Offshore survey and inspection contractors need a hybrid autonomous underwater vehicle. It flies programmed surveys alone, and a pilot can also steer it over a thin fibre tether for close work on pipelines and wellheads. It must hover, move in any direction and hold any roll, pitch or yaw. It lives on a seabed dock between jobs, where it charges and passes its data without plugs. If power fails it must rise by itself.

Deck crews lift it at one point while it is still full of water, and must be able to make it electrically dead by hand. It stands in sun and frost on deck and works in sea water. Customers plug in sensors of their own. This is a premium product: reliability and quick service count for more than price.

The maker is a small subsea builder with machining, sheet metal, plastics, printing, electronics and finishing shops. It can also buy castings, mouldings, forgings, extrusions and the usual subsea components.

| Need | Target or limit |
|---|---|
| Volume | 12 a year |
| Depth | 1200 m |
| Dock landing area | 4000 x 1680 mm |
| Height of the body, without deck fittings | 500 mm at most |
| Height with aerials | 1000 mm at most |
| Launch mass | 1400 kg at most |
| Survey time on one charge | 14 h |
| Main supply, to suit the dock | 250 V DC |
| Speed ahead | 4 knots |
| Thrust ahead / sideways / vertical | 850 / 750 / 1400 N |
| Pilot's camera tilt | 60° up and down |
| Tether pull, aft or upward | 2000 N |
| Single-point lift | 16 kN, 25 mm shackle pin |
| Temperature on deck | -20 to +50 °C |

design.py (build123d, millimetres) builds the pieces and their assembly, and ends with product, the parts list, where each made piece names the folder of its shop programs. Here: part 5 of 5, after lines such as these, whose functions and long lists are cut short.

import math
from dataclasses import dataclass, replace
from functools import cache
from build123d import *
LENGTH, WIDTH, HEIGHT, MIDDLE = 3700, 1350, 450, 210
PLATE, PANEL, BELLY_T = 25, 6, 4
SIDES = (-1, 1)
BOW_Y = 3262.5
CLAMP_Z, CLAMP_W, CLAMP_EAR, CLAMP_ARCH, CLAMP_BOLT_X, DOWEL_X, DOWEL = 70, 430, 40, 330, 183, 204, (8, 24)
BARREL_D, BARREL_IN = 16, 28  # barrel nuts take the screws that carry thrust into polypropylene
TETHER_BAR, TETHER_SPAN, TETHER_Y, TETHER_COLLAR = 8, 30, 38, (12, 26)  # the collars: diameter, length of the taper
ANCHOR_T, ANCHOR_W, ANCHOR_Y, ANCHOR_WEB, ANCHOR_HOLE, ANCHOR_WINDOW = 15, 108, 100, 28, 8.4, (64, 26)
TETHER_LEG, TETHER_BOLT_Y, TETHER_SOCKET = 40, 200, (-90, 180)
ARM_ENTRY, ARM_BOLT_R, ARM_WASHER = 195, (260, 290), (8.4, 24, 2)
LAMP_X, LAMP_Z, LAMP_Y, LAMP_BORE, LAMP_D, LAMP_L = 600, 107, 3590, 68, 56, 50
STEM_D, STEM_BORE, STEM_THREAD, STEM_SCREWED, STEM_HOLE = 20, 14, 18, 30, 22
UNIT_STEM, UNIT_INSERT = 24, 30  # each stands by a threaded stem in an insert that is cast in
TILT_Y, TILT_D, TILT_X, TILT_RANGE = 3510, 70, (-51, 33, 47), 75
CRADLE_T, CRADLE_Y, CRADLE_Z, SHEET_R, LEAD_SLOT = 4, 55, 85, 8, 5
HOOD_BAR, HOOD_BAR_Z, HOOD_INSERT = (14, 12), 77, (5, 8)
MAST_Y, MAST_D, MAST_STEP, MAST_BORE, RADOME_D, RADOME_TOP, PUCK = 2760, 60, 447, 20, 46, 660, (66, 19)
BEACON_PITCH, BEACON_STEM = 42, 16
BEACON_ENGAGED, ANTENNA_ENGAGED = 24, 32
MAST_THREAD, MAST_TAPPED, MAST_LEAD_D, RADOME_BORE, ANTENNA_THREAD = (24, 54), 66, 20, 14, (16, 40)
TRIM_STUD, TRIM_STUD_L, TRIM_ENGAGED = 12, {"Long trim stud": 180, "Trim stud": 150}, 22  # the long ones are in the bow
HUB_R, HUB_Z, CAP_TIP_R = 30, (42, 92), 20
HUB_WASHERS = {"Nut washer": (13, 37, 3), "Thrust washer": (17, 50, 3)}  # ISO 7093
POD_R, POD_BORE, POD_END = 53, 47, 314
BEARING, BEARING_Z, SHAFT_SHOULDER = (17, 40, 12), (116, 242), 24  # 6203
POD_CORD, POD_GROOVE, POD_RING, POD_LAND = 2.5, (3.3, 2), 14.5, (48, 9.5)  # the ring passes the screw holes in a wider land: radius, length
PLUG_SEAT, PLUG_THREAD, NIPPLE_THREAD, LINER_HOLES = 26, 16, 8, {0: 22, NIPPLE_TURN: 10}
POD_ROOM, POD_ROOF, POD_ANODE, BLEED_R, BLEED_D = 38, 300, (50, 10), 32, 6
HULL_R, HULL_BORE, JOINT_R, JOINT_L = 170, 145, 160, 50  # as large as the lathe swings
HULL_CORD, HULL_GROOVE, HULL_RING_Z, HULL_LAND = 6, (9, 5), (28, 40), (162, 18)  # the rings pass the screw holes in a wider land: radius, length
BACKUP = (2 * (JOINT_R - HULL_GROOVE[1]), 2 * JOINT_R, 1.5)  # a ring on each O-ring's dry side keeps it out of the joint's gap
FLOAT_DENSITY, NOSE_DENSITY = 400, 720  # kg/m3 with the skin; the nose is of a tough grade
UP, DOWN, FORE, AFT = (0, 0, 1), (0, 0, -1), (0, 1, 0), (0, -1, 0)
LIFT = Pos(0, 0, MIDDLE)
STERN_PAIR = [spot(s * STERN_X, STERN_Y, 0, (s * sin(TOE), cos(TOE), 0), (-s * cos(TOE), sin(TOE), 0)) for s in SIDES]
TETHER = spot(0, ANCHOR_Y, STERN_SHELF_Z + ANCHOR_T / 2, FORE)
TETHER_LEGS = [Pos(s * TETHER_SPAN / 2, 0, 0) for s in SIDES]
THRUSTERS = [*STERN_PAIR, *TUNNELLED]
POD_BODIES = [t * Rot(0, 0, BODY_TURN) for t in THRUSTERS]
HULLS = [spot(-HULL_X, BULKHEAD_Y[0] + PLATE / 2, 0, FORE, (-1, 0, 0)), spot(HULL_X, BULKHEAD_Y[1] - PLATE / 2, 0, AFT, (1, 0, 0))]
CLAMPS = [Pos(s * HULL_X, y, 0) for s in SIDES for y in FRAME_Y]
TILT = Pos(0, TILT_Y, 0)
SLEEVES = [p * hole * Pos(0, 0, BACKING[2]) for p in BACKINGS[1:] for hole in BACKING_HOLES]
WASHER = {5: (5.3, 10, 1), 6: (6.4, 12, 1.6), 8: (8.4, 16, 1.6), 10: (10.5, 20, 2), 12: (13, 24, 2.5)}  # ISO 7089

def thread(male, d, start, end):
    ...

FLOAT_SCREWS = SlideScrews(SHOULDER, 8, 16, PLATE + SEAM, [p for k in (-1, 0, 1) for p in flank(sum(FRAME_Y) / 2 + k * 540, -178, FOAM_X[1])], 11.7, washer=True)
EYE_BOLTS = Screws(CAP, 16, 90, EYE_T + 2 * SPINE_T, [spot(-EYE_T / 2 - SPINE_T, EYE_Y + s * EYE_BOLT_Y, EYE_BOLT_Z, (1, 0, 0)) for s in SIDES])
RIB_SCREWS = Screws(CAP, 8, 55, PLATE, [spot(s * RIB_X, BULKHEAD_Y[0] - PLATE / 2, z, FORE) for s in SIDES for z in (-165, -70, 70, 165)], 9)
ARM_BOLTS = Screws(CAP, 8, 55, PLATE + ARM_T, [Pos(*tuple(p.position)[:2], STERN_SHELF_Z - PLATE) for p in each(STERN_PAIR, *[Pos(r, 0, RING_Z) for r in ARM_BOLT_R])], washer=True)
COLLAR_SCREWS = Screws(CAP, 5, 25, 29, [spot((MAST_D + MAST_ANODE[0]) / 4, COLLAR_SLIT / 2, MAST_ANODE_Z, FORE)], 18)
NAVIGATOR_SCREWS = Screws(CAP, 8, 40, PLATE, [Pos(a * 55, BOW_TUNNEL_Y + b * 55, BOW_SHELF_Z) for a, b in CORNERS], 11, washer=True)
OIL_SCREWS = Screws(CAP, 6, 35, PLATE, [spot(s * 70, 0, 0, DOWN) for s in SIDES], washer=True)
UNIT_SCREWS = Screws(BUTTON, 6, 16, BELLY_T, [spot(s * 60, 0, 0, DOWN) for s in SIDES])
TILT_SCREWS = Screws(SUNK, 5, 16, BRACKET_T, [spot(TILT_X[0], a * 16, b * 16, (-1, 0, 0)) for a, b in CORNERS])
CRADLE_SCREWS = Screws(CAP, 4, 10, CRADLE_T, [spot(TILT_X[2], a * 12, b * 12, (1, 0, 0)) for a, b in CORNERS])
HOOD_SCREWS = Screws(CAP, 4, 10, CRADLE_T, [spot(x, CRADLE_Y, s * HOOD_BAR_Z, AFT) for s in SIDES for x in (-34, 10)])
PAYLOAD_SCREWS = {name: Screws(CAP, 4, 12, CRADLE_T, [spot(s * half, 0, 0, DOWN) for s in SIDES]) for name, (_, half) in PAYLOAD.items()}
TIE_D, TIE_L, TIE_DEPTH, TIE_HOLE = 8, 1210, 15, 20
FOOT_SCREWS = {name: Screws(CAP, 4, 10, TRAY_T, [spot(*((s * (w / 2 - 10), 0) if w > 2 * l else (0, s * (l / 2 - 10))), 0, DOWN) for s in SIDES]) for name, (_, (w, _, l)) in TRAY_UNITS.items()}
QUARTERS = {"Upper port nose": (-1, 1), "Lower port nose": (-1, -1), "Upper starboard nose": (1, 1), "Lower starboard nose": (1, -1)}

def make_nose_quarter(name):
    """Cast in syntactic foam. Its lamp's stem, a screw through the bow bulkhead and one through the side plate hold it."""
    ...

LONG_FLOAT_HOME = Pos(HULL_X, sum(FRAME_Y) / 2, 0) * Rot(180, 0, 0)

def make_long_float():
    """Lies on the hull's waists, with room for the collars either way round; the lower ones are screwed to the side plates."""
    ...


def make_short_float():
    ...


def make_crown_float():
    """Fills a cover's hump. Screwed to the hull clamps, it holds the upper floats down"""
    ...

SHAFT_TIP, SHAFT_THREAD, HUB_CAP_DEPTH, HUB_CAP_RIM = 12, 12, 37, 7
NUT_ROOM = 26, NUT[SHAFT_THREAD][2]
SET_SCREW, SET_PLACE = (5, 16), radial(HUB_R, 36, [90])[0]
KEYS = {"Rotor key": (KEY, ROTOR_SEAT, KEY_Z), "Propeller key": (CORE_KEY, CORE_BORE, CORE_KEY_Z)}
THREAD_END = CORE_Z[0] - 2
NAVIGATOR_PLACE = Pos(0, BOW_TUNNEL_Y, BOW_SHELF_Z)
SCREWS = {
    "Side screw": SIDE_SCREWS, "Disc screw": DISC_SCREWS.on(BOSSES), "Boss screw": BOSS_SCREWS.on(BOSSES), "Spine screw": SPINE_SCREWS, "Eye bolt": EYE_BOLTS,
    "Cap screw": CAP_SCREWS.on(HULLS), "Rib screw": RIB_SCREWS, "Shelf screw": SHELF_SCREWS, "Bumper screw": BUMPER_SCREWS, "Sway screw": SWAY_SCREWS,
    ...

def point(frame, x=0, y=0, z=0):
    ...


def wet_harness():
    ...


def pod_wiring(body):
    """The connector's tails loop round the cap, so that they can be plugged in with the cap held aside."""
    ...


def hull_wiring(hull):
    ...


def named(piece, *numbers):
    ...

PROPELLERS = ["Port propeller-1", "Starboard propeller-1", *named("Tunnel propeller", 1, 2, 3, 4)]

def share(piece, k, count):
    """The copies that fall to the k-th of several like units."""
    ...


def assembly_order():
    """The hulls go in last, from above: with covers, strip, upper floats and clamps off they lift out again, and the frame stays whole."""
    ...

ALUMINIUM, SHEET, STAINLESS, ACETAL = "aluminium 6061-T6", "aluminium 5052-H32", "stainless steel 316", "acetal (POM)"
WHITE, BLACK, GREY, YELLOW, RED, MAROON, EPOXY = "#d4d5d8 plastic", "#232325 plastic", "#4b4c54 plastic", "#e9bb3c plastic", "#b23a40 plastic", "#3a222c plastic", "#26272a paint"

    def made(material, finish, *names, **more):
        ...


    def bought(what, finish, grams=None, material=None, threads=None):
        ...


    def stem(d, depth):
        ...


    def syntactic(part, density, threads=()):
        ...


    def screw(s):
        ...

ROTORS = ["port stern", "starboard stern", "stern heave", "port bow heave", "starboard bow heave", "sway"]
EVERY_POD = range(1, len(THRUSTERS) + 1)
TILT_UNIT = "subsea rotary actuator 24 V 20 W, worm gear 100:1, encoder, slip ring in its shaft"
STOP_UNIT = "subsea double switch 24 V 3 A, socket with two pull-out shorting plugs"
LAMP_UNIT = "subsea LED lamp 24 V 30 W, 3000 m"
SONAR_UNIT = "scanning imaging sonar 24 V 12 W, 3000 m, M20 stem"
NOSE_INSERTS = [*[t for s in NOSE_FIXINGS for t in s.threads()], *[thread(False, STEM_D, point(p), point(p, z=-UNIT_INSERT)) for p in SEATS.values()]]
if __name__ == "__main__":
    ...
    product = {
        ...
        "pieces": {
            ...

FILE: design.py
            **made(STAINLESS, "stainless steel", "Rotor shaft", threads=[thread(True, SHAFT_THREAD, (0, 0, SHAFT_TIP), (0, 0, THREAD_END))]),
            **made(STAINLESS, "stainless steel", "Lamp stem", threads=[thread(True, STEM_D, (0, 0, z), (0, 0, z + STEM_SCREWED)) for z in (BOW_Y - PLATE / 2 - LAMP_Y, STEM_THREAD - STEM_SCREWED)]),
            **made(ACETAL, BLACK, "Cover cup", "Beacon fin"),
            **made(ACETAL, BLACK, "Hub cap", threads=[thread(False, SHAFT_THREAD, (0, 0, HUB_Z[0] - NUT_ROOM[1]), (0, 0, SHAFT_TIP - 3))]),
            **made(ACETAL, GREY, "Radome", threads=[thread(True, MAST_THREAD[0], (0, 0, MAST_STEP - MAST_THREAD[1]), (0, 0, MAST_STEP - 6))]),
            **made("PA12", RED, "Port propeller", "Starboard propeller", "Tunnel propeller"),
            **made("PA12", BLACK, "Camera hood"),
            **made("FR4", "green plastic", "Drive board", "Power board"),
            **{name: syntactic(make_nose_quarter(name), NOSE_DENSITY, NOSE_INSERTS) for name in QUARTERS},
            "Long float": syntactic(make_long_float(), FLOAT_DENSITY, FLOAT_SCREWS.threads(LONG_FLOAT_HOME)),
            "Short float": syntactic(make_short_float(), FLOAT_DENSITY),
            "Crown float": syntactic(make_crown_float(), FLOAT_DENSITY),
            "Tether eye": bought("forged U-bolt M8 with collars, 30 centres, of 17-4PH stainless aged to 1000 MPa yield", "stainless steel", 95, None,
                                 [thread(True, TETHER_BAR, point(p, z=TETHER_LEG / 2), point(p, z=TETHER_LEG)) for p in TETHER_LEGS]),
            "Barrel nut": bought("barrel nut M8, 16 x 24", "stainless steel", 32, STAINLESS, [thread(False, RIB_SCREWS.d, *[(s * BARREL_D / 2, 0, 0) for s in SIDES])]),
            "Hood insert": {"bought": f"INSERT M{HOOD_SCREWS.d}x{HOOD_INSERT[1]}", "material": STAINLESS, "finish": "stainless steel"},
            "Stator": bought("frameless BLDC motor stator 94 x 75, 250 V 2.8 kW, 18 N m in a sea-cooled case, 1500 rpm, with Hall sensors and thermistor", "copper", 2050),
            "Magnet rotor": bought("frameless BLDC motor rotor 64 x 75, 14 poles, keyed bore 22", "steel", 1580),
            **{name: bought(f"parallel key DIN 6885 A {w}x{w}x{l}", "stainless steel", round(w * w * l * 0.008), STAINLESS) for name, ((w, l, _), *_) in KEYS.items()},
            **{name: bought(f"large washer ISO 7093 {a}x{b}x{t}", "stainless steel", round((b * b - a * a) * t * 0.00625), STAINLESS) for name, (a, b, t) in (HUB_WASHERS | {"Arm washer": ARM_WASHER}).items()},
            "Bearing inner ring": {"bought": "BEARING 6203"},
            "Bearing outer ring": {"bought": "BEARING 6203"},
            "Circlip": {**bought("circlip DIN 472 40x1.75", "steel", 5, "spring steel"), "flexible": True},
            "Wave spring": bought("wave spring for a 40 mm bearing, 85 N at 2 mm, 3.6 free", "steel", 3, "spring steel"),
            "Shaft seal": bought("pressure shaft seal 22x35x7, 5 bar at 1500 rpm", "black rubber", 8, "rubber FKM"),
            "Seal sleeve": bought("zirconia shaft sleeve 17 x 22 x 24, ground, 1200 HV", "white plastic", 22),
            "Pod O-ring": {"bought": f"ORING {2 * (POD_BORE - POD_GROOVE[1]):g}x{POD_CORD}", "material": "rubber NBR"},
            "Hull O-ring": {"bought": f"ORING {2 * (JOINT_R - HULL_GROOVE[1]):g}x{HULL_CORD}", "material": "rubber NBR"},
            "Back-up ring": {**bought("scarf-cut back-up ring {} x {} x {}".format(*BACKUP), "white plastic", 16, "PTFE"), "flexible": True},
            "Clamp dowel": {"bought": f"ISO2338 {DOWEL[0]}x{DOWEL[1]}", "material": STAINLESS},
            "Cradle pad": bought("self-adhesive rubber strip 25 x 3, 520 long", "black rubber", 47, "rubber EPDM"),
            "Clamp pad": bought("self-adhesive rubber strip 25 x 3, 370 long", "black rubber", 33, "rubber EPDM"),
            "Rack pad": bought("self-adhesive sponge strip 10 x 5, 880 long", "black rubber", 20, "rubber EPDM"),
            "Strut shim": bought("shim washer 8 x 16, 0.1 to 3 thick, chosen to suit", "stainless steel", 1.6, STAINLESS),
            "Power module": bought("IGBT power module STGIPS20K60, 600 V 18 A, on thermal grease", "black plastic", 13),
            "Bleed plug": bought("screw plug M6 with bonded seal", "stainless steel", 5, STAINLESS, stem(BLEED_D, 8)),
            "Earth lug": bought("crimp ring terminal M4", "brass", 1, "copper"),
            "Pod anode": bought("zinc disc anode 50 x 10", "zinc", 130, "zinc"),
            "Mast anode": bought("zinc collar anode for a 60 mm shaft, slit", "zinc", 530, "zinc", COLLAR_SCREWS.threads()),
            "Thruster connector": bought("wet-mate connector with keyed plug, 8 pins, 600 V 20 A, M16 stem", "black rubber", 110, STAINLESS, stem(PLUG_THREAD, 12)),
            "Oil nipple": bought("self-sealing coupling with ear clip for 6 mm hose, M8 taper thread with sealant", "stainless steel", 12, STAINLESS, stem(8, 10)),
            "Grommet": bought("split sleeve grommet 22 x 10", "black rubber", 5, "rubber EPDM"),
            "Entry grommet": bought("split cable entry grommet 32 x 56, for 10 and 6 mm", "black rubber", 32, "rubber EPDM"),
            "Board spacer": bought("nylon spacer 3.2 x 6 x 4", "white plastic", 0.1, "PA6"),
            "Drive spacer": bought("nylon spacer 3.2 x 6 x 7", "white plastic", 0.2, "PA6"),
            "Battery module": bought("lithium-polymer battery module 83 V 60 Ah 5 kWh in a hard ABS case, with protection board, balancer, thermistors and a disconnect switch that an enable loop closes", "#30507a plastic", 27000),
            "Set screw": {"bought": f"ISO4026 M{SET_SCREW[0]}x{SET_SCREW[1]}", "material": STAINLESS},
            "Tie rod": {"bought": f"ROD M8x{TIE_L}", "material": STAINLESS},
            "Contactor": bought("DC contactor 450 V 100 A with precharge, coil 24 V", "black plastic", 430, None, FOOT_SCREWS["Contactor"].threads()),
            "Main fuse": bought("fuse holder with fuse 500 V DC 50 A", "white plastic", 160, None, FOOT_SCREWS["Main fuse"].threads()),
            "Converter": bought("isolated DC converter 250 V to 24 V 300 W", "aluminium", 520, None, FOOT_SCREWS["Converter"].threads()),
            "Computer": bought("embedded computer 24 V 25 W with Ethernet switch, fibre converter, RS485, leak probe input and watchdog", "aluminium", 1300, None, FOOT_SCREWS["Computer"].threads()),
            "Brake chopper": bought("brake chopper for a 250 V bus, on at 310 V, with its resistor, 1.5 kW for 2 s", "aluminium", 260, None, FOOT_SCREWS["Brake chopper"].threads()),
            "Acoustic modem": bought("acoustic modem and positioning electronics 24 V 5 W for two remote transducers, with a backup cell, protected", "aluminium", 380, None, FOOT_SCREWS["Acoustic modem"].threads()),
            "Beacon transmitter": bought("radio beacon transmitter and strobe driver 24 V 4 W, with a backup cell, protected", "aluminium", 170, None, FOOT_SCREWS["Beacon transmitter"].threads()),
            "Hull connector": bought("wet-mate bulkhead connector with keyed plug, 600 V 30 A, M16 stem", "black rubber", 140, STAINLESS, stem(16, 18)),
            "Payload connector": bought("wet-mate bulkhead socket for power and Ethernet with blanking plug, 600 V 10 A, M16 stem", "black rubber", 130, STAINLESS, stem(16, 18)),
            "Fibre connector": bought("single-mode optical bulkhead connector with keyed plug, 3000 m, M16 stem", "stainless steel", 160, STAINLESS, stem(16, 18)),
            "Antenna connector": bought("coaxial bulkhead connector with keyed plug, 50 ohm, 3000 m, M16 stem", "stainless steel", 130, STAINLESS, stem(16, 18)),
            "Tether socket": bought("single-mode optical flange socket with keyed plug, 3000 m", "stainless steel", 190),
            "Splitter": bought("moulded subsea splitter 24 V 10 A, one multicore lead to six keyed micro plugs, each with its own signal cores", "black plastic", 220),
            "Pack plug": bought("touch-proof blind-mate plug 500 V 80 A, with signal pins and guide pins", "black plastic", 150),
            "Pack socket": bought("touch-proof floating blind-mate socket 500 V 80 A, with signal contacts", "black plastic", 160, None, FOOT_SCREWS["Pack socket"].threads()),
            "Diode module": bought("double diode module 600 V 2 x 60 A, insulated base", "black plastic", 30),
            "Leak probe": bought("self-adhesive leak probe with two electrodes and lead, 16 x 10 x 4", "white plastic", 2),
            "Insulation monitor": bought("insulation and voltage monitor for 250 V DC, supply 24 V 2 W", "grey plastic", 110),
            "Radio unit": bought("GPS receiver with Iridium, UHF and WLAN modems and antenna combiner, 24 V 5 W", "aluminium", 180),
            "Relief valve": bought("subsea pressure relief valve 0.3 bar with vacuum test port, M16 stem", "stainless steel", 70, STAINLESS, stem(16, 18)),
            "Stop socket": bought(STOP_UNIT, "black plastic", 220),
            "Stop plug": bought(STOP_UNIT, "red plastic", 30),

            "Power plug": bought(STOP_UNIT, "green plastic", 30),
            "Depth sensor": bought("quartz pressure sensor 300 bar, M16 stem", "stainless steel", 180, STAINLESS, stem(16, 18)),
            "Anode": bought("zinc disc anode 110 x 20", "zinc", 1340, "zinc"),
            "Lamp": bought(LAMP_UNIT, EPOXY, 330, ALUMINIUM, [thread(False, STEM_D, (0, 0, 0), (0, 0, STEM_THREAD + 4))]),
            "Lamp window": bought(LAMP_UNIT, "#f4f6f8 plastic", 20, "glass"),
            "Tilt actuator": bought(TILT_UNIT, EPOXY, 1100, ALUMINIUM, TILT_SCREWS.threads()),
            "Tilt output": bought(TILT_UNIT, "stainless steel", 190, STAINLESS, CRADLE_SCREWS.threads()),
            "Camera": bought("subsea HD camera 24 V 5 W, 3000 m", EPOXY, 600, None, PAYLOAD_SCREWS["Camera"].threads()),
            "Laser": bought("subsea line laser 24 V 1 W, 3000 m", "stainless steel", 150, None, PAYLOAD_SCREWS["Laser"].threads()),
            "Sonar": bought("forward-looking obstacle sonar 24 V 20 W, 3000 m", "black plastic", 900, None, PAYLOAD_SCREWS["Sonar"].threads()),
            "Imaging sonar": bought(SONAR_UNIT, "#9aa6ad paint", 1500, None, stem(STEM_D, UNIT_STEM)),
            "Sonar boot": bought(SONAR_UNIT, MAROON, 1100),
            "Low-light camera": bought("subsea low-light camera 24 V 3 W, 3000 m, M20 stem", EPOXY, 320, None, stem(STEM_D, UNIT_STEM)),
            "Stills camera": bought("subsea stills camera 24 V 5 W, 3000 m, M20 stem", EPOXY, 450, None, stem(STEM_D, UNIT_STEM)),
            "Echo sounder": bought("single-beam ranging echo sounder 24 V 3 W, 3000 m, M20 stem", "black plastic", 480, None, stem(STEM_D, UNIT_STEM)),
            "Profiler": bought("multibeam profiling sonar 24 V 20 W, 3000 m", MAROON, 2400),
            "Navigator": bought("inertial navigation unit with Doppler log 24 V 20 W, 3000 m", "#8a8d92 paint", 18000, None, NAVIGATOR_SCREWS.threads(NAVIGATOR_PLACE)),
            "Compensator": bought("oil compensator 0.4 l, 0.25 bar over sea pressure, with level sensor 24 V", "#30507a plastic", 1200, None, OIL_SCREWS.threads()),
            "Charging coupler": bought("inductive subsea charging coupler 2.5 kW, constant current 9 A up to 278 V, with Ethernet", "black plastic", 2800, None, UNIT_SCREWS.threads()),
            "Optical modem": bought("subsea optical modem 24 V 15 W, 10 Mbit/s, 3000 m", "#8a8d92 paint", 3600, None, UNIT_SCREWS.threads()),
            "Trim weight": bought("lead trim weight 4 kg", "#6a6c70 paint", 4000),
            "Trim disc": bought("lead trim weight 1 kg", "#6a6c70 paint", 1000),
            **{name: {"bought": f"ROD M{TRIM_STUD}x{length}", "material": STAINLESS} for name, length in TRIM_STUD_L.items()},
            "Satellite antenna": bought("subsea GPS, Iridium, UHF and WLAN antenna", "white plastic", 130, None, stem(ANTENNA_THREAD[0], ANTENNA_ENGAGED)),
            "Strobe": bought("potted LED strobe head 24 V 2 W, without driver", "#d8dce6 plastic", 90, None, stem(BEACON_STEM, BEACON_ENGAGED)),
            "Radio beacon": bought("potted stub antenna head for a radio beacon, 50 ohm, without transmitter", "white plastic", 80, None, stem(BEACON_STEM, BEACON_ENGAGED)),
            "Acoustic transducer": bought("potted piezo transducer head 25 kHz, without electronics", "white plastic", 110, None, stem(BEACON_STEM, BEACON_ENGAGED)),
            **{name: {"bought": f"ISO7040 M{d}", "material": STAINLESS} for name, d in (("Tie nut", 8), ("Tether nut", TETHER_BAR), ("Arm nut", ARM_BOLTS.d), ("Shelf nut", 10), ("Propeller nut", SHAFT_THREAD), ("Trim nut", TRIM_STUD), ("Eye nut", EYE_BOLTS.d))},
            **{f"Washer M{d}": {"bought": f"ISO7089 M{d}", "material": STAINLESS} for d in WASHER},
            **{name: screw(s) for name, s in SCREWS.items()},
        },
        "bodies": {
            "frame": [],
            **{f"{name} rotor": [prop, *share("Bearing inner ring", n - 1, 2), *[f"{piece}-{n}" for piece in ("Rotor shaft", "Magnet rotor", "Seal sleeve", "Hub core", *KEYS, *HUB_WASHERS, "Propeller nut", "Hub cap", "Set screw")]]
               for n, name, prop in zip(EVERY_POD, ROTORS, PROPELLERS)},
            "camera head": ["Tilt output-1", "Camera cradle-1", "Camera-1", "Sonar-1", "Laser-1", *share("Cradle screw", 0, 4), *share("Payload screw", 0, 6),
                            "Camera hood-1", *share("Hood insert", 0, 4), *share("Hood screw", 0, 4)],
        },
        "joins": [
            # Polypropylene: a side plate's two lengths are pinned by their holes on a jig and extrusion-welded, which takes no length; ribs and liners are hot-gas welded
            *[[f"{side} side-1", f"{side} bow side-1", "weld"] for side in ("Port", "Starboard")],
            *[["Stern shelf-1", other, "weld"] for other in ("Stern rib-1", "Stern rib-2", "Stern tunnel-1")],
            *[["Bow shelf-1", other, "weld"] for other in named("Bow tunnel", 1, 2)],
            *[[grommet, liner, "press"] for grommet, liner in zip(share("Grommet", 0, 4), ("Stern tunnel-1", *named("Bow tunnel", 1, 2), "Sway tunnel-1"))],
            *[[sleeve, "Stern shelf-1", "press"] for sleeve in share("Saddle sleeve", 0, len(SLEEVES))],
            *[join for k in range(len(CLAMPS)) for join in (
                [f"Cradle pad-{k + 1}", f"Cross frame-{k % 2 + 1}", "glue"], [f"Clamp pad-{k + 1}", f"Hull clamp-{k + 1}", "glue"],
                *[[dowel, f"Cross frame-{k % 2 + 1}", "press"] for dowel in share("Clamp dowel", k, 2)])],
            *[[pad, disc, "glue"] for k in range(len(HULLS)) for pad, disc in zip(share("Rack pad", k, 3), share("Rack disc", k, 4)[1:])],
            *[[f"Leak probe-{n}", f"Connector cap-{n}", "glue"] for n in (1, 2)],
            ["Mast anode-1", "Mast-1", "clamp"],
            *[[insert, "Camera hood-1", "press"] for insert in share("Hood insert", 0, 4)],
            *[join for n, prop in zip(EVERY_POD, PROPELLERS) for join in (
                [f"Stator-{n}", f"Pod body-{n}", "glue"], [f"Magnet rotor-{n}", f"Rotor shaft-{n}", "glue"], [f"Seal sleeve-{n}", f"Rotor shaft-{n}", "glue"],
                [f"Hub core-{n}", prop, "glue"], [f"Power module-{n}", f"Drive board-{n}", "solder"],
                *[[seal, f"Pod nose-{n}", "press"] for seal in share("Shaft seal", n - 1, 2)],
                *[[ring, f"Rotor shaft-{n}", "press"] for ring in share("Bearing inner ring", n - 1, 2)])],
        ],
        "joints": [
            *[{"name": name, "type": "hinge", "on": "frame", "moves": f"{name} rotor", "at": point(LIFT * t, z=BEARING_Z[0]), "axis": tuple(t.z_axis.direction)} for name, t in zip(ROTORS, THRUSTERS)],
            {"name": "camera tilt", "type": "hinge", "on": "frame", "moves": "camera head", "at": point(LIFT * TILT), "axis": [1, 0, 0], "range": [-TILT_RANGE, TILT_RANGE]},
        ],
        # Direct drive. Rated 18 N m at 1500 rpm are 2.8 kW at the shaft, and 13 A from 250 V. The peak is for reversing, below 1250 rpm; the drive holds its feed to 15 A.
        # Surge, 100 kgf: both stern thrusters at 12 N m and 1100 rpm, 560 N each. Level heave, 160 kgf: the stern tunnel at 16 N m and 1430 rpm, the bow pair at 10.
        # Sway, 90 kgf: the cross tunnel at 17 N m and 1460 rpm, while the toed stern pair, one ahead and one astern, cancels its yaw.
        "drives": [
            *[{"joint": name, "by": [f"Stator-{n}", f"Magnet rotor-{n}"], "rated": 18, "peak": 24, "speed": 9000, "brake": False} for n, name in zip(EVERY_POD, ROTORS)],
            {"joint": "camera tilt", "by": ["Tilt actuator-1", "Tilt output-1"], "rated": 8, "peak": 14, "speed": 60, "brake": True},
        ],
        "tools": [{"on": "Camera cradle-1", "at": point(LIFT * TILT, y=CRADLE_Y + 50), "payload_kg": 2}],
        "balances": True,
        # 250 V rail: in each hull three 83 V 60 Ah modules in series (15 kWh, 277 V when full), blind-mate plug, 50 A fuse, contactor, a diode, power board.
        #   The link cable (port 0) ties both boards behind the diodes, so the packs share the load and neither feeds the other.
        #   Each board feeds three thrusters and the link through 16 A fuses. The rail floats; the monitor in the port hull watches it against earth.
        #   The diodes let no braking energy back into the packs, so a chopper on each board's bus, set well above a full pack, burns it in its resistor.
        # Charge rail, 9 A up to 278 V: from the coupler, and on by the link cable, through a 12 A fuse and a diode in each hull to the battery's side of the contactor.
        #   So the packs charge, even when flat, with the stop plug out and the thrusters dead.
        # Port hull: 1 starboard stern, 4 stern heave, 6 port stern thruster; 2 splitter for the five heads on the fin and the stern oil level,
        #   3 charging coupler, 5 tether fibre, 7 optical modem, 8 stop and power plugs.
        # Starboard hull: 1 port bow, 4 sway, 6 starboard bow thruster; 2 navigator, 3 splitter for the camera head and the five nose sensors,
        #   5 antenna, from the radio unit, 7 splitter for the lamps and the bow oil level, 8 depth sensor.
        # Both hulls: 9 payload, with 250 V through a 4 A fuse, earth, and 24 V and Ethernet from the computer.
        # 24 V rail: an isolated 300 W converter (12 A) in each hull, on its own 3 A fuse ahead of the contactor; its computer switches the rail to sensors,
        #   lamps, tilt actuator, drive boards and the contactor's coil.
        # The fin carries bare heads only. Their acoustic modem and beacon transmitter lie in the port hull, and go on from backup cells when the rail fails.
        # Each thruster lead has 250 V, return, earth, 24 V and RS485. The drive board isolates the last two, feeds the three phases and reads the Hall sensors.
        # The tilt actuator has its own driver and encoder; its slip ring feeds the three plugs of camera, sonar and laser. No thruster has a brake.
        # Stop: one loop runs through the stop plug, both computers' watchdogs and leak probes and both contactor coils, by the link cable;
        #   opened anywhere, it cuts all thrusters, and the computers then switch off the tilt actuator.
        # Off: the power plug closes the modules' enable loop, which passes the blind-mate plugs. With it out, or a hull open, every terminal is dead.
        "cables": [*wet_harness(), *[c for b in POD_BODIES for c in pod_wiring(b)], *[c for h in HULLS for c in hull_wiring(h)]],
        "order": assembly_order(),
        "show": [
            {"move": {"stern heave": 720, "port bow heave": 720, "starboard bow heave": 720, "camera tilt": -60}, "seconds": 1.5},
            {"light": True, "seconds": 0.5},
            {"move": {"port stern": 1080, "starboard stern": -1080, "camera tilt": 45}, "seconds": 2.5},
            {"move": {"sway": 720, "port stern": 1440, "starboard stern": -720, "camera tilt": 0}, "seconds": 1.5},
        ],
        "spec": {
            "size": [LENGTH, WIDTH, None],
            "grams": 1200000,
            "volts": 250,
            "ip": 68,
            "run_hours": 14,
            "loads": [
                *[{"on": duct, "newtons": 930, "way": tuple(t.z_axis.direction)} for duct, t in zip(named("Duct", 1, 2), STERN_PAIR)],
                {"on": "Lifting eye-1", "newtons": 16000, "way": UP},  # flooded weight
                *[{"on": "Tether eye-1", "newtons": 2000, "way": way, "at": point(LIFT * TETHER, z=TETHER_Y + TETHER_BAR / 2 - ANCHOR_Y)} for way in (AFT, UP)],
            ],
        },
    }
